# Two-station vertical bell jar epitaxial reactor

**Who and why**
- Small semiconductor lines grow single-crystal silicon on 50.8 mm wafers, 0.28 mm thick.
- One operator reloads one station while the other is hot.

**Business**
- 25 machines a year.
- Factory cost up to $90,000, without the RF generator.
- We are a process-equipment builder with machining, sheet-metal, welding, finishing and electrical shops. Suppliers offer castings, forgings, mouldings, glass, ceramics, coatings and electronics.

**Output**
- At least 6 wafers a load and 10 an hour on short growths.
- Growth at 950–1,150 °C, within 15 K across a wafer at 1,150 °C.
- Wafers turn at an adjustable speed, up to at least 15 rpm.

**Handling**
- Work surface at the neighbouring benches' height, 915 mm.
- Opening a jar asks under 50 N of the operator, and it stays where it is left.
- At least 70 mm clear above the wafers for loading.

**Size**
- Up to 2,600 wide, 1,100 deep and 2,200 mm high, closed, with all connections.
- Up to 800 kg dry.

**Safety**
- Gases: nitrogen, hydrogen, hydrogen chloride, silane and a dopant hydride.
- At least 6 jar volumes of nitrogen before hydrogen.
- A jar cannot be opened until its hydrogen has been purged.
- Loss of mains, air, water or extraction stops heating and reactive gases.
- Air enters an open station at 0.35 m/s or more.

**House connections**
- One 20 kW induction generator, through two 40 x 5 mm copper bars.
- Gases: 1/4 inch face-seal fittings. Process exhaust: KF25, one per station.
- Water: 1/2 NPT, 3 bar, up to 20 L/min.
- Air: 6 bar, 6 mm tube.
- Extraction: two 150 mm ducts at 700 m³/h each; two 100 mm ducts at 300 and 150 m³/h.
- Mains: 115 V, 15 A.

The designer's answer:

## What the brief asks of the machine

- Ten wafers an hour from loads of seven allows 7 x 60 / 10 = 42 minutes between loads. The last purge and reloading must overlap with the other station's run.
- The jar works slightly above atmosphere, so that air cannot leak in. If the exhaust chokes, a relief valve opens at 0.1 bar. On the seal's 220.6 mm mean diameter that lifts the jar with 0.0382 m² x 10,000 Pa = 382 N, besides the seal's own push.
- At 25 machines a year, a part that each station has once is made 50 times. That does not repay dedicated tooling.

## Two stations, one shield and one generator

1. **Console beside the hoods.** The control panels are 973 mm high. Above the hood ceilings, at 1,584 mm, they would reach 2,557 mm and break the height limit. A 685 mm console stands left of a 1,560 mm cabinet with two 710 mm hoods.

2. **One sliding shield.** A hot quartz jar full of hydrogen needs a shield in front of it. Two fixed shields would each need their own opening gear. Two sliding ones, 730 mm wide, would fill the 1,460 mm opening and need a second track. One shield moves 724 mm to the hot station, and switches prove its place. This serves the cost aim.

3. **One generator, switched under the deck.** An air slide presses silvered copper bridges against one coil's poles. It moves only with RF off. With both coils left connected, the idle station would heat too. Full power drives an estimated 370 A through the coil. Contact strips 40 mm wide would carry 280 A, which is 90 A too little. At 60 mm, with half as many fingers again, they carry 280 x 60 / 40 = 420 A, and the 90 mm bridges cover them at both ends of a 20 mm stroke.

## Seven wafers round a gas tube

4. **Susceptor.** Six wafers round a seventh would pack tightest, but gas rises through the centre. Seven pockets of 51.8 mm on a 124 mm circle leave 124 x sin(180°/7) - 51.8 = 2.0 mm between them. The disc is 184 mm across. Eight with the same webs and rim need about 201 mm, which leaves under 5 mm to the jar's 210 mm bore; seven leave 13 mm. The disc is graphite, which couples to the coil, with 100 µm of silicon carbide between it and the wafers.

5. **Jar.** Quartz lets the operator see the wafers and stands the heat. It is 218 mm across, 345 mm high and 4 mm thick, with a domed top.

6. **Coil.** A flat spiral of 6.35 mm copper tube carries its own water. Its top lies 6.65 mm below the disc, under a quartz cover. Even spacing would leave the rim cold, so the turns crowd at hub and rim. The turn that crosses the gap is loose and can be bent to trim the heat.

7. **Rotation.** The quartz injector occupies the axis, so the motor stands 40 mm to one side. A 20:60 gear pair turns 60 rpm into 20 rpm. The case is sealed and purged, and only the small input shaft needs a rotating seal to the room.

## A jar that is light to lift and hard to open

8. **Lift.** The carrier runs on two 12 mm rods with 250 mm of travel. Without balance the hand would carry about 43 N, and a released jar would fall. A powered lift costs more and can crush quartz. A 4.2 kg steel counterweight behind the hood's back wall leaves 1.2 N over; spring-loaded pads drag with 4.7 N and hold the jar anywhere.

9. **Closing.** Clamping on the quartz alone would let the operator set the seal's squeeze. Instead the aluminium carrier lands on the base plate. The 5.33 mm ring then has 4.0 mm of height: 25% nominal squeeze, and 0.5 mm between quartz and steel.

10. **Locking.** Two wing knobs hold the front. Knobs alone could be undone in hydrogen, so an air clamp holds the rear. Its 50 mm bore and 20 mm rod give 1,649 mm² x 0.55 MPa = 907 N at 5.5 bar. It frees the jar only after ten unbroken minutes of nitrogen.

11. **Base plate.** It is 316L, 19.5 mm thick under the jar. A water channel runs beneath the seal with 4 mm of steel between them.

## Keeping five gases apart

12. **One extracted gas box.** Valves at each station would spread toxic joints through the cabinet. All metering sits in the console's upper part, and four lines cross to the stations. In 150 m³/h, or 2,500 L/min, a hydrogen leak of 0.25 L/min makes the 100 ppm that trips the detector.

13. **Valve rest positions.** Without air, nitrogen valves open and reactive-gas valves shut. A diverter sends reactants to vent for half a minute before each growth, so that flow settles first.

14. **Interlocks in relays.** A programmable controller would need a separate safety layer. Sixteen relays and seven timers step the run and guard it. The generator's enable passes a contactor and four relays in series, so a lost guard opens it in at least two places.

## Making 25 a year

- **Frames:** sawn steel tube, mostly 50 x 50 x 3 mm, drilled, welded and painted. Station bearers have 5 mm walls, which give an M5 screw one diameter of thread.
- **Covers, hoods, deck:** laser-cut and folded 1.5 and 2 mm sheet. Inside bend radii equal the thickness, and flanged corners are relieved.
- **Base plates:** milled from sawn 316L. The water cover and rod wells are welded in before the seal face is finished, so welding cannot distort it.
- **Drive parts:** mostly turned and milled stainless, with hobbed gears; the pinion is PEEK.
- **Quartz:** jar, support tube and coil cover are worked on a glass lathe and annealed; the jar's flange is ground.
- **Gas manifolds:** 316L bar with gun-drilled galleries and weld sockets.
- **Coil and lines:** bent tube. The coil has 10 mm straights between half turns for the bender's clamp.

**Bought:** valves, regulators, rotameters, gauges, detectors, bearings, gear motors, pyrometers, air cylinders, capacitors, relays and panel controls.

## Order of assembly

1. Weld the cabinet frame; fit feet, floor and deck, and slide the joined hoods in from the side.
2. Fit counterweights, sheaves, ducts and lights; bolt on the console frame.
3. Build each base plate with its drive on the bench and lower it through the deck.
4. Fit coil table, coil, cover, support tube, injector and susceptor.
5. Fit carrier, crossbar and rods; set the jar in from above; add the rear lock.
6. Fit the changeover, then the gas box from behind. Weld the lines and leak test.
7. Fit service plate, relay chassis, bench-wired panels and header; connect wiring and hoses.
8. Fit counter, shield, shelf, roofs, door guards, doors and covers. Prove the interlocks on nitrogen.

## Check against the brief

- **Size:** met. About 2,274 x 940 x 1,930 mm over screw heads, counter, exhaust flanges and duct collars, within 2,600 x 1,100 x 2,200 mm.
- **Mass, 800 kg:** estimated at 640 kg; to be weighed.
- **Wafers a load:** met, 7 against 6.
- **Ten an hour:** estimated at 13; to be tested.
- **Reloading beside a hot station:** provided for by the shield and the changeover; to be tested.
- **Temperature range:** to be tested.
- **15 K across a wafer:** estimated at 12 K at 1,150 °C; to be tested.
- **Rotation:** met, 60 / 3 = 20 rpm at the motor's rated speed, against 15 rpm; each station has a speed knob.
- **Work surface:** met, 915 mm.
- **Jar force:** 1.2 + 4.7 = 5.9 N plus bearing and sheave friction; to be tested, with the holding.
- **Loading height:** met. The raised retainer is at 253 mm and the susceptor's top at 172 mm above the deck: 81 mm, against 70 mm.
- **Nitrogen purge:** met. 15 L/min for 5 min through 10.6 L is 7.1 volumes, against 6.
- **Jar locked until purged:** missed. The rear lock holds the jar down, with every case of its circuit still to be tested, but nothing locks the front knobs. Undoing one cuts hydrogen and heat, yet may loosen the seal before the jar is purged. Before release, each knob must be barred from turning until the air that opens the rear lock frees it. A catch has to be worked out that holds a knob at whatever angle it was tightened to, and lets it rise with the carrier; the model has none.
- **Safe on lost services:** provided in the circuit; every case is to be tested.
- **Hood air:** 0.194 m³/s / 0.475 m² = 0.41 m/s before leakage; to be tested.
- **Water:** 2 x 4 + 2 x 3.6 = 15.2 L/min as sized; to be tested.
- **Mains:** met, 1.5 + 0.8 + 0.2 = 2.5 A of the 15 A for power supply, lamps and controller.
- **Other house connections:** met as drawn, with two 40 x 5 mm copper bars, 1/4 inch face seals, a KF25 flange per station, 1/2 NPT, 6 mm air tube, and two 150 mm and two 100 mm ducts.
- **Full 20 kW:** estimated; to be tested. The coil current is estimated at 260 A in normal running and about 370 A at full power. The contact strips carry 420 A and the capacitors 2 x 200 = 400 A. The coil is held to 280 A until a measurement within that limit, scaled up to full power, stays below 400 A.
- **Cost:** not costed. Parts and labour must be priced against the $90,000 before release. The shared shield, the hand lift and the untooled processes serve it.

Weak spots still open:
- Carrier and ring spring under load, which cuts the seal's squeeze to an estimated 16–19%. Before release, a leak test at 0.1 bar must prove the seal, or the carrier must be made stiffer.
- The rear lock needs an estimated 810 N of its 907 N, so a switch stops the run below 5.5 bar. Both forces have to be measured; if too little is left over, the lock needs a larger bore.
- The fullest wiring duct is estimated at 42% full, and few of the 150 strip terminals are spare, so added circuits need another strip.
- Frame and lift still need load tests.

design.py (build123d, millimetres) builds the pieces and their assembly, and ends with product, the parts list, where each made piece names the folder of its shop programs. Its other words: bodies: what moves as one, the first standing still; joins: how the copies of a body hold; joints: a tree, each at 0 in the pose drawn; stops: copies that meet at the end of a range; couples: gears, screws, belts and cables; cables: drawn only; order: each copy with the way it comes from, and how far; show: about six seconds of the product at work; bends: pressed aside as the other moves; carries: the load of its use; yearly: how many are made in a year; spec: the ratings, loads, sizes and flows of such a product; drives: what moves each axis; tools: tool points with their payload; harnesses: wires and cables with their ends, holds and runs, cut to length. Part 1 of 11:

FILE: design.py
"""Dual-station vertical bell jar epitaxial reactor: a control console and a cabinet with two hooded stations.

x runs right from the seam between the two frames, y back from their front, z up from the floor.
"""

import math
from contextlib import contextmanager
from functools import cache
from itertools import groupby

from build123d import *


# ======== Patterns of points
def grid(us, vs):
    return [(u, v) for u in us for v in vs]


def corners(u, v, centre=(0, 0)):
    return grid((centre[0] - u, centre[0] + u), (centre[1] - v, centre[1] + v))


def polar(r, angle, centre=(0, 0)):
    return centre[0] + r * math.cos(math.radians(angle)), centre[1] + r * math.sin(math.radians(angle))


def bolt_circle(d, count, start=0, centre=(0, 0)):
    return [polar(d / 2, start + k * 360 / count, centre) for k in range(count)]


# ======== Sizes
# ---- Main sizes
CONSOLE_W, CABINET_W = 685, 1560
DEPTH = 800
FRAME_BOTTOM, FRAME_TOP = 40, 1888
CONSOLE_X, CABINET_X = -CONSOLE_W / 2, CABINET_W / 2  # centre lines
DECK_Z = 915
SHEET, THICK_SHEET, CORNER_RELIEF = 1.5, 2, 3.5
SHIM_T = 2  # what slides into a welded frame is this much smaller, and is packed at its screws
SIDES = (-1, 1)

# ---- Standard parts, by thread size
CLEAR = {3: 3.4, 4: 4.5, 5: 5.5, 6: 6.6, 8: 9, 12: 12.2}
BUTTON_HEAD = {3: (5.7, 1.65, 2), 4: (7.6, 2.2, 2.5), 5: (9.5, 2.75, 3), 6: (10.5, 3.3, 4), 8: (14, 4.4, 5)}  # across, high, key
CAP_HEAD = {3: (5.5, 2.5), 4: (7, 3), 5: (8.5, 4), 6: (10, 5), 8: (13, 6)}  # across, key
NUT = {4: (7, 3.2), 6: (10, 5.2), 12: (18, 6)}  # across flats, high
SCREW_FLANGE = (13.6, 1.2)  # of an M6 button head
PANEL_THREAD, BARREL_L = 12, 39  # M12 x 1 on the barrels of the controls, and their length over the solder tags
BARREL_FLAT = 5.3  # from the axis, on the barrels that snap in
SHEET_SCREW_PILOT, SHEET_SCREW_CLEAR = 2.8, 4
SEAL_DEPTH = 0.76  # of a face groove, in cords
NPT_1_4, NPT_1_2 = (13.72, 1.411), (21.34, 1.814)  # diameter, pitch
G_1_8, G_1_4, PORT_1_8_DEPTH = (9.73, 0.907), (13.16, 1.337), 11  # ISO 228 ports, sealed on their faces

# ---- Frames: square tube, and a deep tube under the counter and beside the shelf
TUBE, DEEP_TUBE, TUBE_WALL, TUBE_INSIDE_R = 50, 120, 3, 1  # wall
THICK_WALLS = {"Station bearer": 5, "Lift beam": 6}  # one diameter of thread for the screws of the base plates and the lift
HALF = TUBE / 2
FRONT_Y, REAR_Y = HALF, DEPTH - HALF
CONSOLE_OPEN, CABINET_OPEN, SIDE_OPEN = CONSOLE_W - 2 * TUBE, CABINET_W - 2 * TUBE, DEPTH - 2 * TUBE
CONSOLE_POSTS, CABINET_POSTS = (HALF - CONSOLE_W, -HALF), (HALF, CABINET_W - HALF)
FLOOR_Z, BEARER_TOP = FRAME_BOTTOM + TUBE, DECK_Z - THICK_SHEET
BOTTOM_RAIL_Z, SILL_Z, SHELF_RAIL_Z, LINTEL_Z, TOP_RAIL_Z = FRAME_BOTTOM + HALF, 265, 780, 1625, FRAME_TOP - HALF
DECK_RAIL_Z, APRON_Z = BEARER_TOP - HALF, BEARER_TOP - DEEP_TUBE / 2
DOOR_HEAD_Z = 767  # rail between the console's door and its shelf
MULLION_OFFSET = 245
STATION_OFFSET, STATION_Y = 386, 270
STATIONS = {"A": -1, "B": 1}
BEARER_OFFSET = 155  # each side of a station
ROD_X, ROD_Y = 104, 185  # lift rods, from the station's axis
FOOT_INSET, FOOT_THREAD, FOOT_PLUG_T = 33, 12, 15
ANCHOR_REACH, ANCHOR_HOLE = 60, 13  # the rear feet are bolted to the floor
TIE_BOLTS, TIE_KEY_HOLE, RIVET_NUT = grid((FRONT_Y, REAR_Y), (190, 1700)), 14, (11, 15)  # y, z
RACK_STRIP, PANEL_Y, PANEL_T = (20, 5), 10, 3
PANEL_W, PANEL_BOTTOM, PANEL_SEAM, PANEL_TOP = 580, 839, 1326, 1812
RACK_OPEN, HEAD_STRIP_H = CONSOLE_OPEN - 2 * RACK_STRIP[0], 40  # the head strip shuts the gas box above its panel
PANEL_SCREW_U, LOWER_PANEL_SCREW_Z, UPPER_PANEL_SCREW_Z = 283, (851, 1306), (1349, 1791)
HEADER_Y, HEADER_SCREW_U, HEADER_SCREW_Z = 2, (-684, 0, 684), 1807

# Each member: its axis, where it starts and ends along it, its height, and the centre line of each copy
POST_SPAN, SIDE_SPAN = (FRAME_BOTTOM, FRAME_TOP), (TUBE, DEPTH - TUBE)
CONSOLE_SPAN, CABINET_SPAN = (TUBE - CONSOLE_W, -TUBE), (TUBE, CABINET_W - TUBE)
MEMBERS = {
    "Console front left post": ("z", POST_SPAN, TUBE, [(CONSOLE_POSTS[0], FRONT_Y)]),
    "Console front right post": ("z", POST_SPAN, TUBE, [(CONSOLE_POSTS[1], FRONT_Y)]),
    "Console rear left post": ("z", POST_SPAN, TUBE, [(CONSOLE_POSTS[0], REAR_Y)]),
    "Console rear right post": ("z", POST_SPAN, TUBE, [(CONSOLE_POSTS[1], REAR_Y)]),
    "Cabinet front left post": ("z", POST_SPAN, TUBE, [(CABINET_POSTS[0], FRONT_Y)]),
    "Cabinet front right post": ("z", POST_SPAN, TUBE, [(CABINET_POSTS[1], FRONT_Y)]),
    "Cabinet rear left post": ("z", POST_SPAN, TUBE, [(CABINET_POSTS[0], REAR_Y)]),
    "Cabinet rear right post": ("z", POST_SPAN, TUBE, [(CABINET_POSTS[1], REAR_Y)]),
    "Console cross rail": ("x", CONSOLE_SPAN, TUBE, [*grid([FRONT_Y], (BOTTOM_RAIL_Z, SILL_Z, DOOR_HEAD_Z)), (REAR_Y, BOTTOM_RAIL_Z)]),
    "Console top rail": ("x", CONSOLE_SPAN, TUBE, grid((FRONT_Y, REAR_Y), [TOP_RAIL_Z])),
    "Cabinet cross rail": ("x", CABINET_SPAN, TUBE, grid([FRONT_Y], (BOTTOM_RAIL_Z, SILL_Z))),
    "Apron rail": ("x", CABINET_SPAN, DEEP_TUBE, [(FRONT_Y, APRON_Z)]),
    "Lintel": ("x", CABINET_SPAN, TUBE, [(FRONT_Y, LINTEL_Z)]),
    "Front top rail": ("x", CABINET_SPAN, TUBE, [(FRONT_Y, TOP_RAIL_Z)]),
    "Rear bottom rail": ("x", CABINET_SPAN, TUBE, [(REAR_Y, BOTTOM_RAIL_Z)]),
    "Rear deck rail": ("x", CABINET_SPAN, TUBE, [(REAR_Y, DECK_RAIL_Z)]),
    "Rear top rail": ("x", CABINET_SPAN, TUBE, [(REAR_Y, TOP_RAIL_Z)]),
    "Floor rail": ("y", SIDE_SPAN, TUBE, grid((*CONSOLE_POSTS, *CABINET_POSTS, CABINET_X), [BOTTOM_RAIL_Z])),
    "Top side rail": ("y", SIDE_SPAN, TUBE, grid((*CONSOLE_POSTS, *CABINET_POSTS), [TOP_RAIL_Z])),
    "Chassis rail": ("y", SIDE_SPAN, TUBE, grid(CONSOLE_POSTS, [SILL_Z])),
    "Shelf rail": ("y", SIDE_SPAN, DEEP_TUBE, grid(CONSOLE_POSTS, [SHELF_RAIL_Z])),
    "Deck side rail": ("y", SIDE_SPAN, TUBE, grid(CABINET_POSTS, [DECK_RAIL_Z])),
    "Hood side rail": ("y", SIDE_SPAN, TUBE, grid(CABINET_POSTS, [LINTEL_Z])),
    "Station bearer": ("y", SIDE_SPAN, TUBE, [(CABINET_X + a * STATION_OFFSET + b * BEARER_OFFSET, DECK_RAIL_Z) for a, b in corners(1, 1)]),
    "Lift beam": ("x", CABINET_SPAN, TUBE, [(STATION_Y + ROD_Y, LINTEL_Z)]),
    "Mullion": ("z", (SILL_Z + HALF, BEARER_TOP - DEEP_TUBE), TUBE, [(CABINET_X + s * MULLION_OFFSET, FRONT_Y) for s in SIDES]),
}
FRAME_HOLES = []  # each hole that the fastenings need in the tubes: place, diameter, depth, tapped or not

# ---- Covers
SKIRT_Z = 105  # lower edge of the side covers
FASCIA_Z = 1818  # lower edge of the cabinet roof's front flange
TOP_TRIM_X, TOP_TRIM_Z, TOP_TRIM_T = (-645, 1517), (1831, 1877), 3
CORNER_TRIM_NARROW, CORNER_TRIM_LAP = 20, 3
END_PANEL_DEEP, END_STRIP_T = 21.5, 3
END_PANEL_H = FRAME_TOP - SKIRT_Z
SIDE_SCREWS = grid((FRONT_Y - DEPTH / 2, REAR_Y - DEPTH / 2), (-830, 0, 830))  # about the middle of each side
FLOOR_SCREW_Y = (100, 700)
CONSOLE_ROOF_SCREW_U, CABINET_ROOF_SCREW_U = (-250, 250), (-560, 560)
HOOD_DUCT_D, HOOD_DUCT_OFFSET, HOOD_DUCT_Y = 150, 140, 660
GAS_DUCT_D, GAS_DUCT_AT, DUCT_PROUD, DUCT_INSIDE, DUCT_WALL = 100, (232, 620), 40, 70, 1.5
TAPPING_D, TAPPING_L, TAPPING_SPIGOT, TAPPING_Z = 18, 14, 8, (1740, 1800)  # bosses for a suction switch and a leak detector
LIFTING_POINTS, EYE_BOLT_HOLE = grid((CONSOLE_POSTS[0], CABINET_POSTS[1]), (FRONT_Y, REAR_Y)), 14  # M12 in the four outer posts
OVERLAP = 26  # of doors and kick panels on the posts
CONSOLE_FRONT_W, CABINET_FRONT_W = CONSOLE_OPEN + 2 * OVERLAP, CABINET_OPEN + 2 * OVERLAP
FACE_Y, FACE_DEEP = -22, 20  # doors, shelf front and kick trims
KICK_Z, KICK_H, KICK_Y, KICK_TRIM_H = 191, 154, -21.5, 12
KICK_SCREW_INSET = 14
KICK_SCREWS = {"Console": corners(CONSOLE_FRONT_W / 2 - KICK_SCREW_INSET, 35), "Cabinet": corners(CABINET_FRONT_W / 2 - KICK_SCREW_INSET, 65)}
SPACER_D, SPACER_SPIGOT_D, SPACER_L = 18, 11, END_PANEL_DEEP - SHEET
SPACER_BORE = 7  # room for the scatter of a welded frame
COUNTER_PROUD, COUNTER_NOSE, COUNTER_NOTCH_Y = 70, 46, -2
VENT, VENT_PITCH = (100, 6, 2.9), (120, 18)  # slots that a finger cannot enter

# ---- Lower doors, on concealed hinges
DOOR_BOTTOM, CONSOLE_DOOR_TOP, CABINET_DOOR_TOP, DOOR_GAP = 283, 776, 812, 18
CABINET_DOOR_W = (CABINET_FRONT_W - 2 * DOOR_GAP) / 3
PIVOT_INSET, PIVOT_Y, DOOR_SWING = 6, -15, 102.5
HINGE_Z, HINGE_H, CATCH_Z, JAMB_SCREW_PITCH = (350, 700), 50, 525, 30
DOOR_PULL_INSET, DOOR_PULL_Z = 8, 527
PULL_L, PULL_W, PULL_H, PULL_SCREW_PITCH = 110, 15, 14, 80

# ---- The space under the deck is a closed box with an exhaust of its own
DOOR_OPENING_Z = SILL_Z + HALF, BEARER_TOP - DEEP_TUBE
DOOR_OPENING_W = {"Outer": CABINET_X - MULLION_OFFSET - HALF - TUBE, "Middle": 2 * MULLION_OFFSET - TUBE}
GUARD_Y, GUARD_DEEP, GUARD_SCREW_U, GUARD_SCREW_Y = 40, 28, (-170, 170), 22
HINGE_NOTCH, CATCH_NOTCH = (20, HINGE_H + 4), (17, 48)  # from the jamb, and high; the air comes in by them
PARTITION_Z, LINE_WINDOW = (FLOOR_Z + THICK_SHEET + 1, DECK_RAIL_Z - HALF), ((365, 715), (535, 665))  # the gas lines are threaded in by the window: y, z
PARTITION_FLANGE, WINDOW_COVER_LAP, WINDOW_COVER_SCREWS = 14, 18, grid([600], (526, 674))
PARTITION_GROMMETS, LARGE_GROMMET_HOLE, PARTITION_TAPPING = {"loom": (75, 735), "hoses": (705, 705)}, 28, (130, 640)  # y, z
CABINET_DUCT_Z, CABINET_TAPPING_Y = 770, 760

# ---- Writing shelf
SHELF_Z, SHELF_FRONT_W, SHELF_FRONT_H, SHELF_PULL_V = 815.5, 630, 43, -2.5
SLIDE_T, SLIDE_H, SLIDE_L, SHELF_TRAVEL = 12.7, 35, 400, 300
SLIDE_RAIL_SCREWS, SLIDE_SHELF_SCREWS = (40, 340), (80, 280)  # from the slide's front end

# ---- Hoods. u is measured outward from the cabinet's centre line
HOOD_U, HOOD_H, HOOD_BACK = (18, 728), 669, 570
HOOD_Y = (TUBE + 0.5, DEPTH - TUBE)  # the liner runs on behind the back wall as the plenum
CEILING_Z = DECK_Z + HOOD_H
LINER_FLANGE, LINER_SCREW_Y = 40, (100, 700)
CEILING_VENT = (200, 400)  # the plenum draws the lamps' space above through the ceiling; about a station's axis
DECK_OPENING_X, DECK_OPENING_Y = 129, (-134, 212)  # about a station's axis
SCREEN_U, BLANK_U, SCREEN_Z = (19, 606), (606.5, 727), (967, 1518)
SCREEN_W, SCREEN_H = SCREEN_U[1] - SCREEN_U[0], SCREEN_Z[1] - SCREEN_Z[0]
SCREEN_LAP, SCREEN_OUTER_LAP = 4, 27  # of the mesh on the back wall, to which its strands are spot welded
MESH_PITCH, MESH_STRAND = (30, 18), 2.5  # flattened expanded metal, its long way level
PLENUM_LIP, PLENUM_LIP_INSET, PLENUM_FOOT = 16, 5, 40  # the plenum's back comes off for the counterweight
PLENUM_SCREW_U, PLENUM_LIP_SCREW_Y, PLENUM_FOOT_SCREW_Y = (-120, 120), 740, REAR_Y
LIGHT_U, LIGHT_W, LIGHT_Y, LIGHT_D, LIGHT_FRAME, DIFFUSER_T = 335, 508, 243, 354, 14, 3
LAMP_Y, LAMP_L, LAMP_SCREW_U = (-80, 80), 470, 228
REFLECTOR_SCREWS, REFLECTOR_GROMMET_Y = [(-240, 40), (240, 440)], 75  # u, y
DUCT_FLANGE, DUCT_SCREW = 170, 72
CROSSBAR_SCREW_X, CROSSBAR_SPACER_D, ROPE_BUSH_THREAD, ROPE_BUSH_THREAD_Z = 60, 16, (8, 1.25), (2.5, 15)

# ---- Counterweights
LIFT = 250
ROPE_X, ROPE_Y, ROPE_D, SHEAVE_D, SHEAVE_Z = 90, 220, 2, 130, 1695
SHEAVE_Y, WEIGHT_Y = ROPE_Y + SHEAVE_D / 2, ROPE_Y + SHEAVE_D
SHEAVE_SHAFT_D, SHEAVE_HUB, SHEAVE_BRACKET_W, SHEAVE_BRACKET_T = 12, 17, 141.6, 4
SHEAVE_BOSS, SHEAVE_SET_Z = 26, -11
SHEAVE_BRACKET_SCREWS = grid((-45, 45), [197])
WEIGHT, WEIGHT_TOP, WEIGHT_ROD_X, WEIGHT_ROD_D = (206, 30, 90), 1530, 50, 10
WEIGHT_ROD_THREAD, WEIGHT_ROD_THREAD_Z = (6, 1), (-12, -2)

# ---- Sliding shield
SHIELD_W, SHIELD_H, SHIELD_Z, SHIELD_BAR, SHIELD_T = 730, 672, 1257, 25, 12
BUMPER_T = 3
SHIELD_X = CABINET_W - TUBE - BUMPER_T - SHIELD_W / 2
SHIELD_TRAVEL = CABINET_OPEN - 2 * BUMPER_T - SHIELD_W
WINDOW_H, WINDOW_BAR, WINDOW_DEEP, PANE_T, PANE_LAP = 366, 28, 14, 6, 9
WINDOW_SCREW_INSET, WINDOW_SCREW_U = 10, (-300, 0, 300)
SLOTS, BLADE, BLADE_ANGLE = 6, (13, 2), 40
HANDLE, HANDLE_SCREW_V = (12, 115, 25), 48
GUIDE_W, GUIDE_H, GUIDE_Y, GUIDE_SCREW_U = 12, {"Lower": 10, "Upper": 16}, (11, 39), (-690, 0, 690)
SHOE, SHOE_U = (60, 15.6, 6), 320  # the guide bars keep each shoe from turning on its screw
SHIELD_SWITCH_U, FLAG_D, FLAG_H = 630, 14, 5
FLAG_U = SHIELD_SWITCH_U - SHIELD_TRAVEL / 2

# ---- A station. Levels are measured from the deck, places from the jar's axis
PLATE_W, PLATE_Y, PLATE_TOP = 305, (-140, 222), 6
LAND_D, LAND_Z = 234, PLATE_TOP - 0.5  # the quartz rides on its seal, clear of the steel
PLATE_UNDER, SPIGOT_D = -14, 256
PLATE_SCREWS = grid((-143, 143), (-95, 195))
WATER_R, WATER_W, WATER_DEEP, WATER_COVER_W, WATER_PORT_ANGLES = 114, 14, 10, 20, (100, 80)  # channel under the seal
WATER_STUB_L, WATER_STUB_SPIGOT, WATER_STUB_NECKS = 50, 9.5, ((28, 34), (36, 41))
WATER_ORIFICE = (2.5, 4)  # bore and length: holds each plate to 4 L/min, and leaves each coil its 3.6
JAR_D, JAR_H, JAR_WALL, JAR_FLANGE_D, JAR_FLANGE_T = 218, 345, 4, 246, 6
JAR_Z = PLATE_TOP  # the carrier comes down flat on the plate, which fixes the seal's squeeze
JAR_SEAL, JAR_GROOVE = (215.3, 5.33), (7, 3.5)  # AS568-371, 60 Shore, squeezed 25% less the spring of carrier and ring; width, depth
CARRIER_Y, CARRIER_T = (-150, 230), 11  # its front edge overhangs the plate
CARRIER_NOTCH, PAD_T = (116, 150), 1
CARRIER_TOP = JAR_Z + CARRIER_T
RETAINER_D, RETAINER_T, RETAINER_SCREWS = 268, 3, bolt_circle(257, 3, 30)
RETAINER_FLOOR = JAR_Z - RETAINER_T - 0.3
JAR_RING_D, JAR_RING_SCREWS, CARRIER_BORE = 274, bolt_circle(261, 6), JAR_FLANGE_D + 1
JAR_RING_T = CARRIER_T - JAR_FLANGE_T - PAD_T  # it lies flush in the carrier
SEAT_SWITCHES, SEAT_SWITCH_THREAD, SEAT_SWITCH_L = grid((-116, 116), [-86]), (8, 1.25), 24  # beside the knobs
SEAT_SWITCH_TOP = PLATE_TOP - 0.1  # of its barrel, as set; the plunger makes 0.65 above it
KNOB_X, KNOB_Y = 111, -118
KNOBS = {"left": (-KNOB_X, KNOB_Y), "right": (KNOB_X, KNOB_Y)}
KNOB_L, KNOB_H, KNOB_WING_H, KNOB_NECK = 62, 21, 9, (20, 32)  # wing knobs; the neck at its foot and under the wings
KNOB_T = 12
KNOB_THREAD, KNOB_TURNS, KNOB_HEAD = (8, 1.25), 7, (26, 4)  # undone, each screw leaves the plate and rises with the carrier
KNOB_Z = CARRIER_TOP + KNOB_HEAD[1]
KNOB_SOCKET, KNURL_D, KNURL_L, KNOB_THREAD_TOP = (7, 15), 7.1, 14, PLATE_TOP + 3
KNOB_BOSS_Z, KNOB_TIP_Z = -4, -3.5  # under the plate, for 8 of thread
KNOB_CLIP_T, KNOB_CLIP_Z = 0.7, JAR_Z - 0.25  # the clip that keeps each screw captive in the carrier
CLIP_ROOM_D, CLIP_ROOM_Z = 15, (PLATE_TOP - 1.5, KNOB_CLIP_Z + KNOB_TURNS * KNOB_THREAD[1])  # its counterbores in plate and carrier
LOCK_Y, LOCK_REACH, LOCK_SWING, LOCK_RISE = 170, 42, 90, 10  # swing clamp behind the jar
LOCK_W, LOCK_L, LOCK_ROD_D, LOCK_SCREW, LOCK_PORT_Z = 64, 94, 20, 25, (-20, -75)
LOCK_ARM, LOCK_SQUARE, LOCK_COLLAR = (32, 18), (14, 12), (-40, -34)  # wide and high, twice; the rod's stop
ROD_D, BUSHING_L, BUSHING_SCREW = 12, 57, 16
WELL_D, WELL_BORE, WELL_SPIGOT, WELL_FLOOR_T = 49, 44, (47, 4), 8  # the bushings hang under the carrier, and sink into wells in the plate
WELL_BOTTOM = JAR_Z - BUSHING_L - 2 - WELL_FLOOR_T
ROD_FOOT_HOLE = 12.1  # the rods hang from the crossbar; their feet tilt with the carrier as it is clamped
DRAG_PAD, DRAG_BORE, DRAG_SCREW, DRAG_THREAD_L = (4.8, 12), 5, (6, 8), 12  # a friction pad on each rod holds the jar at any height
DRAG_SPRING = {"wire": 0.6, "outer": 4.6, "active_coils": 12, "free_length": 26, "fitted_length": 18}  # 12 N
CLIP_Z, CLIP_GROOVE = CARRIER_TOP + LIFT, 1.15
CROSSBAR_W, CROSSBAR_Y, CROSSBAR_Z, CROSSBAR_T = 236, (170, 230), 631, 22

# ---- Inside the jar
SUSCEPTOR_D, SUSCEPTOR_T, SUSCEPTOR_Z = 184, 12, 160
WAFER_D, WAFER_T, WAFER_FLAT, WAFERS, WAFER_CIRCLE = 50.8, 0.28, 15.9, 7, 124
POCKET_D, POCKET_DEEP = 51.8, 0.25  # wafer pocket 51.8
TWEEZER_D, TWEEZER_DEEP, TWEEZER_CIRCLE = 6, 0.85, 174  # a notch that reaches under each wafer's edge
STEM_D, STEM_BORE, FLARE_D, FLARE_T = 20, 15, 44, 4
HUB_D, HUB_TOP, HUB_SOCKET = 30, 71, 40
STEM_SEAT, STEM_NOTCH = SUSCEPTOR_Z - HUB_TOP + HUB_SOCKET, (3.4, 7)  # the notch takes the spindle's drive pin
STEM_NOTCHES, STEM_RAMP = 6, (9.2, 3.5)  # mouth and height: the ramps of neighbouring notches meet
SPINDLE_BUSH, PURGE_HOLE, PURGE_HOLE_Z = (17, 8.2, 8), 6, 17  # the bush turns the case's purge out through the hub's side
STEM_OUTSIDE = [(STEM_D / 2, 0), (STEM_D / 2, STEM_SEAT - 7), (FLARE_D / 2, STEM_SEAT), (FLARE_D / 2, STEM_SEAT + FLARE_T)]
STEM_INSIDE = [(STEM_BORE / 2, 0), (STEM_BORE / 2, STEM_SEAT - 4), (FLARE_D / 2 - 5, STEM_SEAT + FLARE_T)]
INJECTOR, INJECTOR_Z = (8, 1.5), (-212, 178)
TABLE_D, TABLE_Z, TABLE_T, LEG_D, LEG_SOCKET = 204, 125, 6, 10, 5
LEG_R, LEG_ANGLES = 84, (45, 315, 135, 225)  # the plate has sockets for either station; a table has the first two legs
SKIRT_D, SKIRT_WALL, SKIRT_X = 124, 2, -39  # clear tube round the leads and the hub, beside the exhaust port
RIB, RIB_R, RIB_ANGLES = (6, 16), (22, 90), (0, 120, -120)
COVER_D, COVER_H, COVER_WALL, COVER_HOLE = 194, 26.5, 2.5, 40  # the hole stands 1 off the support tube's cone
TABLE_VENT_D, TABLE_VENTS = 30, grid([55], (-25, 25))  # nine tenths of the purge leave by them, straight down to the exhaust port
COIL_TUBE, COIL_BEND = (6.35, 1), 13
# Where each half turn starts. The turns crowd at the hub and under the rim, which loses most: 1150 C within about 12 K across a wafer.
# The one that crosses the gap lies loose on the ribs, and is bent in or out to level the heat, 3 K a mm
COIL_RADII = (26, 30, 34.5, 38.5, 43, 47, 69, 76.5, 77.5, 85, 86)
COIL_INNER, COIL_OUTER = COIL_RADII[0], COIL_RADII[-1]
COIL_STRAIGHT = 10  # between half turns, for the bender's clamp
COIL_SHIFT = 2.5  # the gaps between the turns lie alike at front and rear, so that the coil suits both stations
PYROMETER_Y, PYROMETER_THREAD, SIGHT_HOLE = 71, (14, 1), 8  # it sights between two turns
PYROMETER_SEAL = (16, 2)  # in a counterbore under its hexagon
LIMIT_Z, LIMIT_L, LIMIT_GROMMET_Y = DECK_Z + SUSCEPTOR_Z + SUSCEPTOR_T / 2, 55, 425  # a second sensor watches the susceptor's rim from the plenum
LIGHT_PIPE_D, LIGHT_PIPE_SHEATH, LIGHT_PIPE_Z = 1.5, 3, SUSCEPTOR_Z - 6  # its tip stands above the coil, under the cover
LEAD_Y, LEAD_SLANT = 12, (-45, -115)  # each lead turns down, then slants to its place in the port
COIL_Z = TABLE_Z + TABLE_T + RIB[1] + COIL_TUBE[0] / 2
PORT_X, PORT_D, PORT_SEAL, PORT_FLANGE, PORT_SCREW = 72, 52, (48, 2.5), (58, 80, 10), (19, 31)  # RF on the outer side, exhaust on the inner
LEADS = [(PORT_X - COIL_OUTER, LEAD_Y), (COIL_OUTER - PORT_X, -LEAD_Y)]  # outer and inner lead, about their port
COIL_ENDS = [(-COIL_OUTER, COIL_SHIFT - COIL_STRAIGHT / 2), (-COIL_INNER, COIL_SHIFT + COIL_STRAIGHT / 2)]
LEAD_TOPS = [(x, y + s * (COIL_STRAIGHT + COIL_BEND)) for (x, y), s in zip(COIL_ENDS, (1, -1))]
TABLE_HOLES = [(HUB_D + 2, (0, 0)), *((SIGHT_HOLE, (0, s * PYROMETER_Y)) for s in SIDES), *((TABLE_VENT_D, at) for at in TABLE_VENTS),
               *((d, ((x + u - PORT_X) / 2, (y + v) / 2)) for d, (x, y), (u, v) in zip((16, 42), LEAD_TOPS, LEADS))]  # hub, pyrometer, vents and leads
LEAD_END, LEAD_SEAL, GLAND_PLATE_T, PORT_GROOVE = -60, (6, 2), 6, (10.3, 13.7)
FEEDTHROUGH_PROUD = 12  # above the chamber's floor, for 16 of creepage from each lead
UNION_W, UNION_SCREW, UNION_SLIT_Z = 12, (-7, 8.5), 4  # each lead's union: its collar, the clamp screw's x and z, the slit's foot
CUT_OUT_Y, CUT_OUT_STUD, CUT_OUT_L = -88, (5, 0.8), 16  # thermostat under the plate

# ---- Under the plate
HOUSING_TOP, HOUSING_L, HOUSING_D, HOUSING_BORE = PLATE_UNDER + 2, 130, 48, 32
HOUSING_FLANGE, HOUSING_FLANGE_T, HOUSING_CIRCLE, HOUSING_SEAL = 76, 8, 62, (42, 2.5)
HOUSING_END = HOUSING_TOP - HOUSING_L
SPINDLE_RELIEF = (10 - HOUSING_L, -10)
SPINDLE_BEARING, INPUT_BEARING, PINION_BEARING = (25, 37, 7), (8, 16, 5), (8, 19, 6)  # 6805, 688 and 698: bore, outside, width
MODULE, WHEEL_TEETH, PINION_TEETH, BACKLASH = 1, 60, 20, 0.08
WHEEL_BOSS, PINION_BOSS, PINION_PIN, COUPLING_D = 38, 17, (2.5, 16), 18
PINION_Y = -MODULE * (WHEEL_TEETH + PINION_TEETH) / 2
CASE_Y, CASE_D, CASE_BORE, CASE_CIRCLE, CASE_SEAL, LID_T = -10, 116, 88, 107, (92, 2.5), 16
CASE_TOP, CASE_POCKET, CASE_H = HOUSING_END + 2 - LID_T, 26, 52
CASE_BOTTOM = CASE_TOP - CASE_H
GEAR_Z, GEAR_FACE, GEAR_HUB = CASE_TOP - 12, 8, 10  # underside of the teeth
PINION_PIN_Z = GEAR_Z - GEAR_HUB / 2 - CASE_BOTTOM
CASE_FLOOR, SEAL_BORE, SHAFT_GROOVE = CASE_H - CASE_POCKET, 12, 2.6
CIRCLIP, CIRCLIP_GROOVE, BEARING_INSET = (20, 16, 1), 1.1, 2.5  # DIN 472 19 x 1: outside, inside, thick
INPUT_BEARING_Z = (BEARING_INSET, CASE_FLOOR - BEARING_INSET - PINION_BEARING[2])
SLEEVE_Z = BEARING_INSET + INPUT_BEARING[2]
SLEEVE_D, SLEEVE_L = 17, INPUT_BEARING_Z[1] - SLEEVE_Z
SLEEVE_SEAL, SLEEVE_GROOVE = (15, 1), (15.4, 1.4)  # the groove's root and width
SHAFT_SEAL, SHAFT_SEAL_Z, SHAFT_END = (8.5, 2), (10.5, 14.5), -18  # from the case's bottom
MOTOR_DROP, MOTOR_SCREWS, MOTOR_FOOT_X, COUPLING_L = 38, bolt_circle(32, 3, 90), 37, 24
INJECTOR_SEAL, GLAND_SEAL, GLAND_THREAD, GLAND_THREAD_Z, GLAND_NOSE, GLAND_HEAD = (7.5, 2.5), (20, 2), (16, 1), (2, 9), 12, 18
GLAND_FLATS = 27
PURGE_PORT, CONNECTOR_L = (38, 3), 50
CASE_PORT_Z, JAR_SWITCH_L = 36, 52  # pressure switch in front, relief valve behind, where the purge keeps them clean
CASE_PORT_SEAT, CASE_PORT_R = 22, CASE_D / 2 - 2  # the spot faces for their sealing rings
RELIEF_L, RELIEF_TUBE, RELIEF_BEND, RELIEF_Y, RELIEF_TOP = 54, (9.53, 0.9), 25, 375, 60
KF_D, KF_RECESS, KF_RECESS_DEEP, KF_RIM, KF_NECK, KF_BORE, KF_WEB = 40, 26.2, 2.5, 3, 28, 22, 3.9  # KF25
KF_LUG_X, KF_LUG_T = 31, 10
EXHAUST_TUBE, EXHAUST_FACE, EXHAUST_Z, EXHAUST_BEND, KF_STUB_L = (25.4, 1.7), -60, -180, 50, 20
EXHAUST_END, EXHAUST_VALVE_L = DEPTH + 70, 50  # the rear flange's face

# ---- Gas panel. Places across it are counted in rotameter pitches from the console's centre line
METER_PITCH, ROTAMETER_Z, ROTAMETER_PORT = 39.5, 1547, 104
SUPPLY_Z, VALVE_Z = ROTAMETER_Z - ROTAMETER_PORT, ROTAMETER_Z + ROTAMETER_PORT
GASES = {"nitrogen": -5, "hydrogen chloride": -2, "dopant": 0, "silane": 2, "hydrogen": 5}  # each forks to a rotameter for each station
CARRIERS = ("nitrogen", "hydrogen")
GAS_TUBE, GAS_BORE, GAS_BEND, SOCKET_D, SOCKET_L = (6.35, 0.9), 4.6, 13, 6.4, 4
GAS_FLOOR_Z, GAS_BOX_Y = 1398, (PANEL_Y + PANEL_T + RACK_STRIP[1] + 1, DEPTH - 1)
DETECTORS = grid((GAS_DUCT_AT[1] - 22, GAS_DUCT_AT[1] + 22), [FRAME_TOP - DUCT_INSIDE - 15])  # y, z: in the right wall, their noses in the duct's mouth
DETECTOR_D, DETECTOR_L, DETECTOR_NOSE = 36, 45, 50
GAS_BOX_SCREWS, GAS_BOX_TAPPING = grid((35, REAR_Y), (1500, 1790)), (250, 660)
FORK, FORK_Y, FORK_GALLERY_L = (60, 20, 20), 120, 54
STUB_END_Y = FORK_Y - FORK[1] / 2 + SOCKET_L  # of the rotameters' sockets
CHECK_VALVE_Y, REGULATOR_Y, FILTER_Y, INLET_VALVE_Y, BULKHEAD_Y = 450, 517, 611, 695, 765  # where each begins
INLET_VALVE_L, INLET_TEE = BULKHEAD_Y - INLET_VALVE_Y, (12, 82)  # half width and height of the tee for its pilot air
SUPPLY_PORT_D, SUPPLY_PORT_Z = 18, GAS_FLOOR_Z - 4 - SUPPLY_Z  # the nitrogen's pressure switch hangs under the box
REGULATOR_MIDDLE, REGULATOR_THREAD, REGULATOR_NUT = (REGULATOR_Y + FILTER_Y) / 2, (33, 1.5), (41, 6)
MANIFOLD, MANIFOLD_BORE, GALLERY_Y, MANIFOLD_SCREWS = (510, 30, 20), 5, 8, grid((-235, 235), [0])
BLEED_U, BLEED_D, BLEED_PILOT_Y, CHOKE_D = -244, 1, 2, 2  # a fifth of the carrier goes by the bleed, the rest by the choke
VALVE_RISE, VALVE_REACH = 45, 33  # 34 under each body for the torch
VALVE_LEG_U, VALVE_LEG_Z, VALVE_LEG_BEND = 28, VALVE_RISE - 10, 8  # the elbows of a valve that stands on both galleries
VALVE_SHELF_Z, VALVE_SHELF_Y, VALVE_SHELF_SCREW_Y = VALVE_Z - VALVE_RISE - MANIFOLD[2], (200, 370), (220, 350)
MANIFOLD_Y = {"A": 240, "B": 330, "purge": 200}
RUN_SLOT, VENT_SLOT = {"A": 3.5, "B": 4.5}, {"A": 3, "B": 4}
DIVERTER_SLOT = {tag: (RUN_SLOT[tag] + VENT_SLOT[tag]) / 2 for tag in STATIONS}
PURGE_FEED_SLOT, PURGE_SLOT, ORIFICE_D, ORIFICE_T = 3.5, {"A": -1, "B": 1}, 0.4, 2
PURGE_MANIFOLD_L, PURGE_OUTLET_Y, PURGE_SCREWS = 330, 22, grid((-152, 152), [0])
GAS_SWITCH_L = MANIFOLD_Y["A"] + GALLERY_Y - VALVE_REACH - STUB_END_Y
DROP_Y, DROP_END_Z = 490, 700
CROSSING_Z = {("run", "A"): 605, ("purge", "A"): 585, ("run", "B"): 565, ("purge", "B"): 545}
LINE_STAY_Y, LINE_STAY_Z, LINE_STAY_SCREWS = (355, 475), (525, DECK_RAIL_Z + 15), grid((370, 460), [DECK_RAIL_Z])
GAUGE_LINE_Y = 85
BULKHEAD_TIP, FACE_SEAL_THREAD = 22, (14.29, 1.411)  # face seal 1/4: 9/16-18 UNF
FACE_SEAL_NUT, FACE_SEAL_REACH, FACE_SEAL_NOSE = (19.05, 20.6), 12.7, (12.2, 4.8, 15.7)  # flats, length; mouth to bead; across, and where the thread starts and ends
PILOT_BANK, PILOT_BANK_AT, PILOT_BANK_SCREW, PILOT_PITCH = (430, 70, 30), (METER_PITCH, 420), (203, 25), METER_PITCH / 2
PILOT_PORTS, CYLINDER_PORTS, AIR_PORT = [((k - 8.5) * PILOT_PITCH, 0) for k in range(14)], grid((-16, -4, 8), (-9, -21)), (24, -21)
INLET_PILOT_PORT = (9.5 * PILOT_PITCH, 0)
AIR_SWITCH_U, AIR_SWITCH_L = 173, 40  # in the bank's gauge port, on its rear face
VALVE_TOP, COMB_Y, COMB_T, COMB_SCREWS = VALVE_RISE + 75, 395, 4, grid((-150, 150), [360])
GAS_BOX_VENTS, GAS_BOX_GROMMETS = grid((-250, 250), [60]), [(s * 3.5 * METER_PITCH, 75) for s in SIDES]  # the air sweeps from the front to the duct
TOGGLE_NOTCH = (10, 14)  # in the floor's front edge, for the wires of the panel's toggles
GAS_BOX_X = (-CONSOLE_OPEN / 2, CONSOLE_OPEN / 2 - SHIM_T)

# ---- RF changeover. Its places are measured from the middle of the two stations
RF_Z, RF_BASE_W, RF_BASE_Y, RF_BASE_T = 444, 220, (-165, 400), 12
RF_STAND_Y, RF_STAND_SCREW_X, RF_STAND_FLANGE = (-145, 275), 85, 36
RF_STAND_SCREWS = grid((-RF_STAND_SCREW_X, RF_STAND_SCREW_X), [STATION_Y + y for y in RF_STAND_Y])
RF_STROKE, POLE_X, POLE_Y, POLE, BRIDGE = 20, 70, 62, (30, 40, 50), (90, 20, 20)  # 26 of creepage from each pole to the earthed slide
SLIDE_TABLE_H, SLIDE_TABLE_SCREW_X, YOKE_T = 44, 52, 10
AIR_SLIDE_L, AIR_SLIDE_W, AIR_SLIDE_H, AIR_SLIDE_PORTS = 124, 32, 30, grid((-7, 7), [7])
SLIDE_EARTH_Z, SLIDE_STUD_Z = 21, 400  # the earth screw in its end, and the stud on the right mullion
RF_RUN_Z, RF_JOG_X, RF_JOG_Z, UNION_GAP, UNION_GRIP = 369, 120, -108, 16, 12
RF_RUNS = [((x, y), (STATION_OFFSET - POLE_X, math.copysign(POLE_Y, y))) for x, y in ((-COIL_OUTER, LEAD_Y), (-RF_JOG_X, -LEAD_Y))]  # from each drop to its pole
RF_POST, RF_POST_X, RF_POST_SCREWS, RF_POST_TAP = (20, 80), -40, grid([0], (-33, 33)), 18  # about a station's axis, with the RF port on -x
RF_POST_H, RF_CLEAT_H, RF_CLEAT_NOTCH = RF_RUN_Z - COIL_TUBE[0] / 2 - FLOOR_Z - THICK_SHEET, 14, (9.5, 6.5)
BUS, BUS_X, BUS_END, BUS_ARCH, CAPACITOR_Y = (40, 5), 35, DEPTH + 35 - STATION_Y, (165, 82), (230, 320)
BUS_SCREWS = {s: [(0, s * (POLE_Y + 35)), (s * BUS_X, 380)] for s in SIDES}  # the left bar feeds the front bridge
FINGER_W, FINGER_GAP, FINGER_PRELOAD, POLE_PORT_Z = 60, 3, 0.3, 22  # the bridges cover the fingers at both ends of the stroke
BUS_TUBE, BUS_TUBE_Y, BUS_TUBE_END, BUS_TUBE_BEND = (9.53, 0.8), (190, 360), 140, 20  # water along each bar, beside the capacitors
TUBE_BARB_CUP = 10
BUS_TUBE_X = BUS_X + (BUS[0] + BUS_TUBE[0]) / 2
FINGER_Y = POLE_Y + BRIDGE[1] / 2 + FINGER_GAP
RF_WINDOW, RF_PLATE, RF_PLATE_SCREW, RF_GUARD = (160, 80), (200, 120, 10), (90, 50), (166, 86, 45)
RF_DUCT_U, RF_DUCT_SCREWS, RF_SWITCH_L = 125, grid((-50, 50), [30]), 30  # interlock on one side of the collar, earth stud on the other

# ---- Water
WATER_BAR, WATER_BAR_Z, WATER_BRANCH_U, WATER_BAR_SCREWS = (260, 40, 40), (190, 280), (-105, -50, 50, 105), [(-80, 14), (80, -14)]
WATER_GALLERY, WATER_PLUG_L, HOSE_BARB_L = (11, 245), 15, 28

# ---- Rear covers and service plates: x from, x to, z from, z to, screws as (x, z)
SERVICE_X, REAR_BOTTOM, POWER_PLATE_TOP, GAS_PLATE_Z = (CABINET_X - 370, CABINET_X + 370), FRAME_BOTTOM + 5, 300, (1396, 1490)
EXHAUST_STAY_SCREW, CONSOLE_VENT_V, HATCH_Z = 32, 360, 1240
LOW_SCREW_Z, HIGH_SCREW_Z = (BOTTOM_RAIL_Z, DECK_RAIL_Z - 12), (DECK_RAIL_Z + 12, TOP_RAIL_Z)
REAR_SHEETS = {
    "Power plate": (-CONSOLE_W, 0, REAR_BOTTOM, POWER_PLATE_TOP, grid(CONSOLE_POSTS, (110, 280))),
    "Console rear cover": (-CONSOLE_W, 0, POWER_PLATE_TOP, HATCH_Z, grid(CONSOLE_POSTS, (430, 1110))),
    "Regulator hatch": (-CONSOLE_W, 0, HATCH_Z, GAS_PLATE_Z[0], grid(CONSOLE_POSTS, [1318])),
    "Gas inlet plate": (-CONSOLE_W, 0, *GAS_PLATE_Z, grid(CONSOLE_POSTS, (1416, 1470))),
    "Gas box cover": (-CONSOLE_W, 0, GAS_PLATE_Z[1], FRAME_TOP, grid(CONSOLE_POSTS, (1530, TOP_RAIL_Z))),
    "Service plate": (*SERVICE_X, REAR_BOTTOM, DECK_RAIL_Z, grid((SERVICE_X[0] + HALF, CABINET_X, SERVICE_X[1] - HALF), LOW_SCREW_Z)),
    "Lower rear cover": (0, SERVICE_X[0], REAR_BOTTOM, DECK_RAIL_Z, grid((HALF, SERVICE_X[0] - HALF), LOW_SCREW_Z)),
    "Upper rear cover": (0, CABINET_X, DECK_RAIL_Z, FRAME_TOP, grid((HALF, CABINET_X / 2, CABINET_X - HALF), HIGH_SCREW_Z)),
}
MAINS_INLET_U, MAINS_INLET_SCREW, GENERATOR_SOCKET_U, AIR_INLET_U, POWER_STUD_U = 180, 27, 0, -180, 245

# ---- Relay chassis. Each device: across, high, deep, its rail, where its copies stand along it, its upper and its lower terminals
CHASSIS_Y, CHASSIS_Z, CHASSIS_FLANGE = 340, (SILL_Z + HALF, SHELF_RAIL_Z - DEEP_TUBE / 2 - SHIM_T), 35
DIN_L, DIN_V, DIN_SCREW_U, WIRE_LEVEL = 540, (155, 32, -110), (-262, 262), 28
DUCT, DUCT_L, DUCT_U, DUCT_V, DUCT_SCREW_U = (30, 40), 480, 30, (100, -36, -195), (-210, 210)
RISER_U, RISER_SCREW_V = DUCT_U + (DUCT_L + DUCT[0]) / 2, (-160, 55)
RISER_SPAN = DUCT_V[-1] - DUCT[0] / 2, DUCT_V[0] + DUCT[0] / 2
DUCT_SIDE, DUCT_BEAD = 1.5, 0.6  # a bead inside each wall keeps the cover
RELAY_PITCH, TERMINAL_PITCH, STRIP_WAYS, STRIP_U = 30, 3.5, 50, 7
RELAY_U = [DUCT_U + RELAY_PITCH * (k - 7.5) for k in range(16)]
STRIP_W, STRIP_PINS = STRIP_WAYS * TERMINAL_PITCH, " ".join(str(k + 1) for k in range(STRIP_WAYS))
DEVICES = {
    "Mains terminals": (56, 48, 48, 2, [-242], *["L N PE L1 N1 PE1 L2 N2 PE2 PE3 PE4"] * 2),
    "Isolator": (36, 80, 66, 2, RELAY_U[:1], "1 3", "2 4"),
    "Breaker": (17.5, 85, 68, 2, RELAY_U[1:5], "2", "1"),
    "Power supply": (70, 90, 100, 2, [RELAY_U[5] + RELAY_PITCH / 2], "+ - 0V", "L N PE"),
    "Contactor": (45, 78, 85, 2, [RELAY_U[7] + RELAY_PITCH / 2], "1 3 5 A1", "2 4 6 A2"),
    "Timer": (22.5, 85, 95, 2, RELAY_U[9:], "A1 B1 15 25 Z1", "A2 16 18 26 Z2"),
    "Relay": (27, 72, 68, 1, RELAY_U, "A1 11 14 21 24 31 34 41 44 42", "A2"),  # the sockets' contacts face the strips
    "Horn": (17.5, 72, 60, 1, [RELAY_U[0] - 24], "+", "-"),
    "Terminal strip": (STRIP_W, 48, 48, 0, [STRIP_U + k * STRIP_W for k in (-1, 0, 1)], STRIP_PINS, STRIP_PINS),
}

# ---- Wiring and hoses
LACING_W, GROMMET_HOLE, LUG_T = 8, 12, 1.5
LACING_TUBE = (LACING_W, 1.5)
CABLE_BUSH = (15, 3, 9)  # behind each lamp in the lintel: across flats, head, bore
PANEL_LACING_Z, PANEL_LACING_U, PANEL_LACING_Y, SIDE_LACING_Z = {"Process": (1060, 1122, 1215), "Gas": (1340,)}, 262, 54, 1330
STRIP_LACING, HIGH_LACING, LOW_LACING = (CHASSIS_Y - WIRE_LEVEL, 765), (560, 825), (560, SILL_Z)  # y, z
FRAME_STUD_Z = 180
CONTROL_WIRE, PANEL_WIRE, FINE_WIRE = "0.75 mm2", "AWG22 600 V", "AWG22"
FIELD_CABLE, PLUG_CABLE, SIGNAL_CABLE = "0.75 cable", "0.34 cable", "0.25 screened cable"
CORE_AMPS, STOCK_CORES = {FIELD_CABLE: 2, PLUG_CABLE: 2, SIGNAL_CABLE: 0.1}, (2, 3, 4, 5, 7, 8, 10, 12, 14, 16, 18, 20)
CORE_COLOURS = ("white brown green yellow grey pink blue red black violet grey-pink red-blue white-green brown-green "
                "white-yellow yellow-brown white-grey grey-brown white-pink pink-brown").split()  # DIN 47100
PILOT_HOSE, AIR_HOSE, WATER_HOSE = {"kind": "PU hose 4x2.5", "d": 4}, {"kind": "PU hose 6x4", "d": 6}, {"kind": "non-conductive push-on water hose 15x9.5", "d": 15}

# ---- Control panels. u is measured from the console's centre line, z from the floor
GAUGE_Z, GAUGE_D, GAUGE_DEEP, GAUGE_SCREW = 1738, {"Large": 99, "Small": 73}, 28, 20
GAUGE_CLAMP_DEEP = GAUGE_DEEP - PANEL_T + SHEET + 0.2

GAUGES = {"nitrogen": ("Large", -187.5), "hydrogen chloride": ("Small", -53.5), "silane": ("Small", 53.5), "hydrogen": ("Large", 187.5)}
ROTAMETER, ROTAMETER_WINDOW, FLOW_TUBE_D, FLOW_TUBE_V, FLOW_TUBE_Z = (32, 239, 26), (-96, 92), 9, (-99, 98), 16
ROTAMETER_SLOTS = [slot + s / 2 for slot in GASES.values() for s in SIDES]
ROTAMETER_SPIGOT = -22
SELECTORS = [((k - 3.5) * METER_PITCH, 1371) for k in range(8)]
METER_U, METER_Z, METER, METER_BARREL, METER_STUD_U = 177.5, 1176, (118, 71, 12), 56, 45
ARBOR_D, METER_PIVOT = 3, (0, -25)  # of the pointers
TOGGLE_U = 236
TOGGLES = [(3.5 * METER_PITCH, 1652), (3.5 * METER_PITCH, 1602), (TOGGLE_U, 1372), (-TOGGLE_U, 1264), (-TOGGLE_U, 1234), (TOGGLE_U, 1234)]
BUTTON, BUTTON_ROWS = (26, 20, 7), (1302, 1251, 1198, 1147, 1096)
PUSH_BUTTONS = [*grid((-METER_U, *((k - 2.5) * METER_PITCH for k in range(6)), METER_U), BUTTON_ROWS[:1]),
                *grid((-2.5 * METER_PITCH, 2.5 * METER_PITCH), BUTTON_ROWS[1:2]),
                *grid((-1.5 * METER_PITCH, 0, 1.5 * METER_PITCH), BUTTON_ROWS[3:4]), *grid((-222, -194, 222), BUTTON_ROWS[4:]), (0, BUTTON_ROWS[2])]
BUTTON_BODY, BARB_ROOM = (22, 16), 4  # behind a plate, the sheet is cut this much wider than what snaps in
SIGNAL_LAMPS = [(-14, BUTTON_ROWS[1]), (14, BUTTON_ROWS[1]), (0, BUTTON_ROWS[4])]
TRIMMERS = grid((-144, 144), BUTTON_ROWS[4:])
METER_LAMPS = grid((-METER_U, METER_U), [1132])
LEGEND = (24, 8, 1)
LEGENDS = [*((u, GAUGE_Z + GAUGE_D[size] / 2 + 9) for size, u in GAUGES.values()), *((u, z - 24) for u, z in TOGGLES[:2]),
           *((u, 1335) for u, _ in SELECTORS + TOGGLES[2:3]), *((math.copysign(209, u), z) for u, z in TOGGLES[3:]), *((u, z - 8) for u, z in METER_LAMPS), (57, 892)]
CONTROLLER_AT, CONTROLLER, CONTROLLER_CASE, CONTROLLER_STUD = (-169, 966), (141, 166, 12), (110, 158, 200), (63, 74)
DRUM_U, DRUM_V, DRUM_W, DRUM_D, DRUM_MARKS = -23, -20, 33, 112, 16  # the set-point drum, which a thumb rolls
DRUM_Z, DRUM_AXLE, DRUM_PLAY = -18, (6, 45), 1  # its axle lies behind the panel
SCALE_V, SCALE_PROUD, SCALE_MARKS = (29, 82), 14, 7  # the fixed scale above it
DIALS, STOP_AT = [(-32, 1020), (-32, 966)], (-32, 900)
EDGE_METER_AT, EDGE_METER, EDGE_METER_CASE, EDGE_METER_STUD = (57, 979), (49, 143, 10), (40, 110, 120), 64
GENERATOR_PLATE_AT, GENERATOR_PLATE, GENERATOR_SCREW_V = (187.5, 965), (111, 183), 83
GENERATOR_LAMPS, POWER_DIAL_V = grid((-25, 25), [37]), -33  # about the plate's middle

# ---- Header, with a rotation control for each station
HEADER_Z, HEADER_FLANGE = (LINTEL_Z + HALF, FASCIA_Z + 8), 14
CONTROL_PLATE, CONTROL_PLATE_U, CONTROL_PLATE_Z = (93, 137), 540, 1731
SPEED_KNOBS, RUN_LAMP, FUSE_AT, PLATE_LEGEND = grid((-20, 20), [-41]), (10, -10), (32, -10), (-19, -10)
BOARD, BOARD_CORNER, BOARD_V, BOARD_SCREW, STANDOFF_L = (84, 58, 1.6), 2, 35, (37, 24), 12
BOARD_PLUGS = {  # pin 1, and the net of each pin
    "J1": ((12, -21), ["SUPPLY", "GND", "FUSED", "MOTOR"]),
    "J2": ((7, 22), ["SUPPLY", "FUSED", "FUSED", "FAST", "SPEED", "SLOW", "+12V", "TORQUE", "GND", "GND"]),
}
STATION_LAMP_U = 366


# ======== Features. Each works on the part that is being built. A size is (from, to), or one number about the origin.
X, Y, Z = Vector(1, 0, 0), Vector(0, 1, 0), Vector(0, 0, 1)
AXES = {"x": X, "y": Y, "z": Z}
CUT = Mode.SUBTRACT
ON_AXIS = [(0, 0)]


def limits(size):
    return sorted(size) if isinstance(size, (tuple, list)) else (-size / 2, size / 2)


def across(axis, level):
    """The sketch plane square to an axis; its u and v are the other two of x, y, z."""
    return {"x": Plane.YZ.offset(level), "y": Plane.XZ.offset(-level), "z": Plane.XY.offset(level)}[axis]


def block(x, y, z, mode=Mode.ADD):
    sizes = [limits(size) for size in (x, y, z)]
    with Locations(tuple((lo + hi) / 2 for lo, hi in sizes)):
        Box(*(hi - lo for lo, hi in sizes), mode=mode)


def pad(w, h, r, length, at=ON_AXIS, axis="z", mode=Mode.ADD):
    """Rectangles with round corners, extruded along the axis."""
    lo, hi = limits(length)
    with BuildSketch(across(axis, lo)) as outline:
        with Locations(*at):
            RectangleRounded(w, h, r)
    extrude(outline.sketch, hi - lo, dir=AXES[axis], mode=mode)


def boss(d, length, at=ON_AXIS, axis="z", mode=Mode.ADD, bore=0):
    lo, hi = limits(length)
    with BuildSketch(across(axis, lo)) as outline:
        with Locations(*at):
            Circle(d / 2)
            if bore:
                Circle(bore / 2, mode=CUT)
    extrude(outline.sketch, hi - lo, dir=AXES[axis], mode=mode)


def drill(d, length, at=ON_AXIS, axis="z"):
    boss(d, length, at, axis, CUT)


def hexagon(flats, length, at=ON_AXIS, axis="z", mode=Mode.ADD):
    lo, hi = limits(length)
    with BuildSketch(across(axis, lo)) as outline:
        with Locations(*at):
            RegularPolygon(flats / 2, 6, major_radius=False)
    extrude(outline.sketch, hi - lo, dir=AXES[axis], mode=mode)


def prism(points, length, axis="z", mode=Mode.ADD):
    lo, hi = limits(length)
    with BuildSketch(across(axis, lo)) as outline:
        Polygon(*points, align=None)
    extrude(outline.sketch, hi - lo, dir=AXES[axis], mode=mode)


def turn(profile, mode=Mode.ADD):
    """A closed profile of (radius, z), revolved about z."""
    with BuildSketch(Plane.XZ) as half:
        Polygon(*profile, align=None)
    revolve(half.sketch, Axis.Z, mode=mode)


def seal_groove(ring, face, way, at=ON_AXIS):
    """A face groove for an O-ring (bore, cord), squeezed 24%; way is the side of z that the metal is on."""
    bore, cord = ring
    boss(bore + 2.32 * cord, (face, face + way * SEAL_DEPTH * cord), at, mode=CUT, bore=bore - 0.32 * cord)


def countersink(d, face, way, at):
    """Seats for ISO 10642 heads in a face across z."""
    with Locations(*[Plane((u, v, face), z_dir=Z * way) for u, v in at]):
        Cone(1.12 * d, d / 2, 0.62 * d, align=(Align.CENTER, Align.CENTER, Align.MIN), mode=CUT)
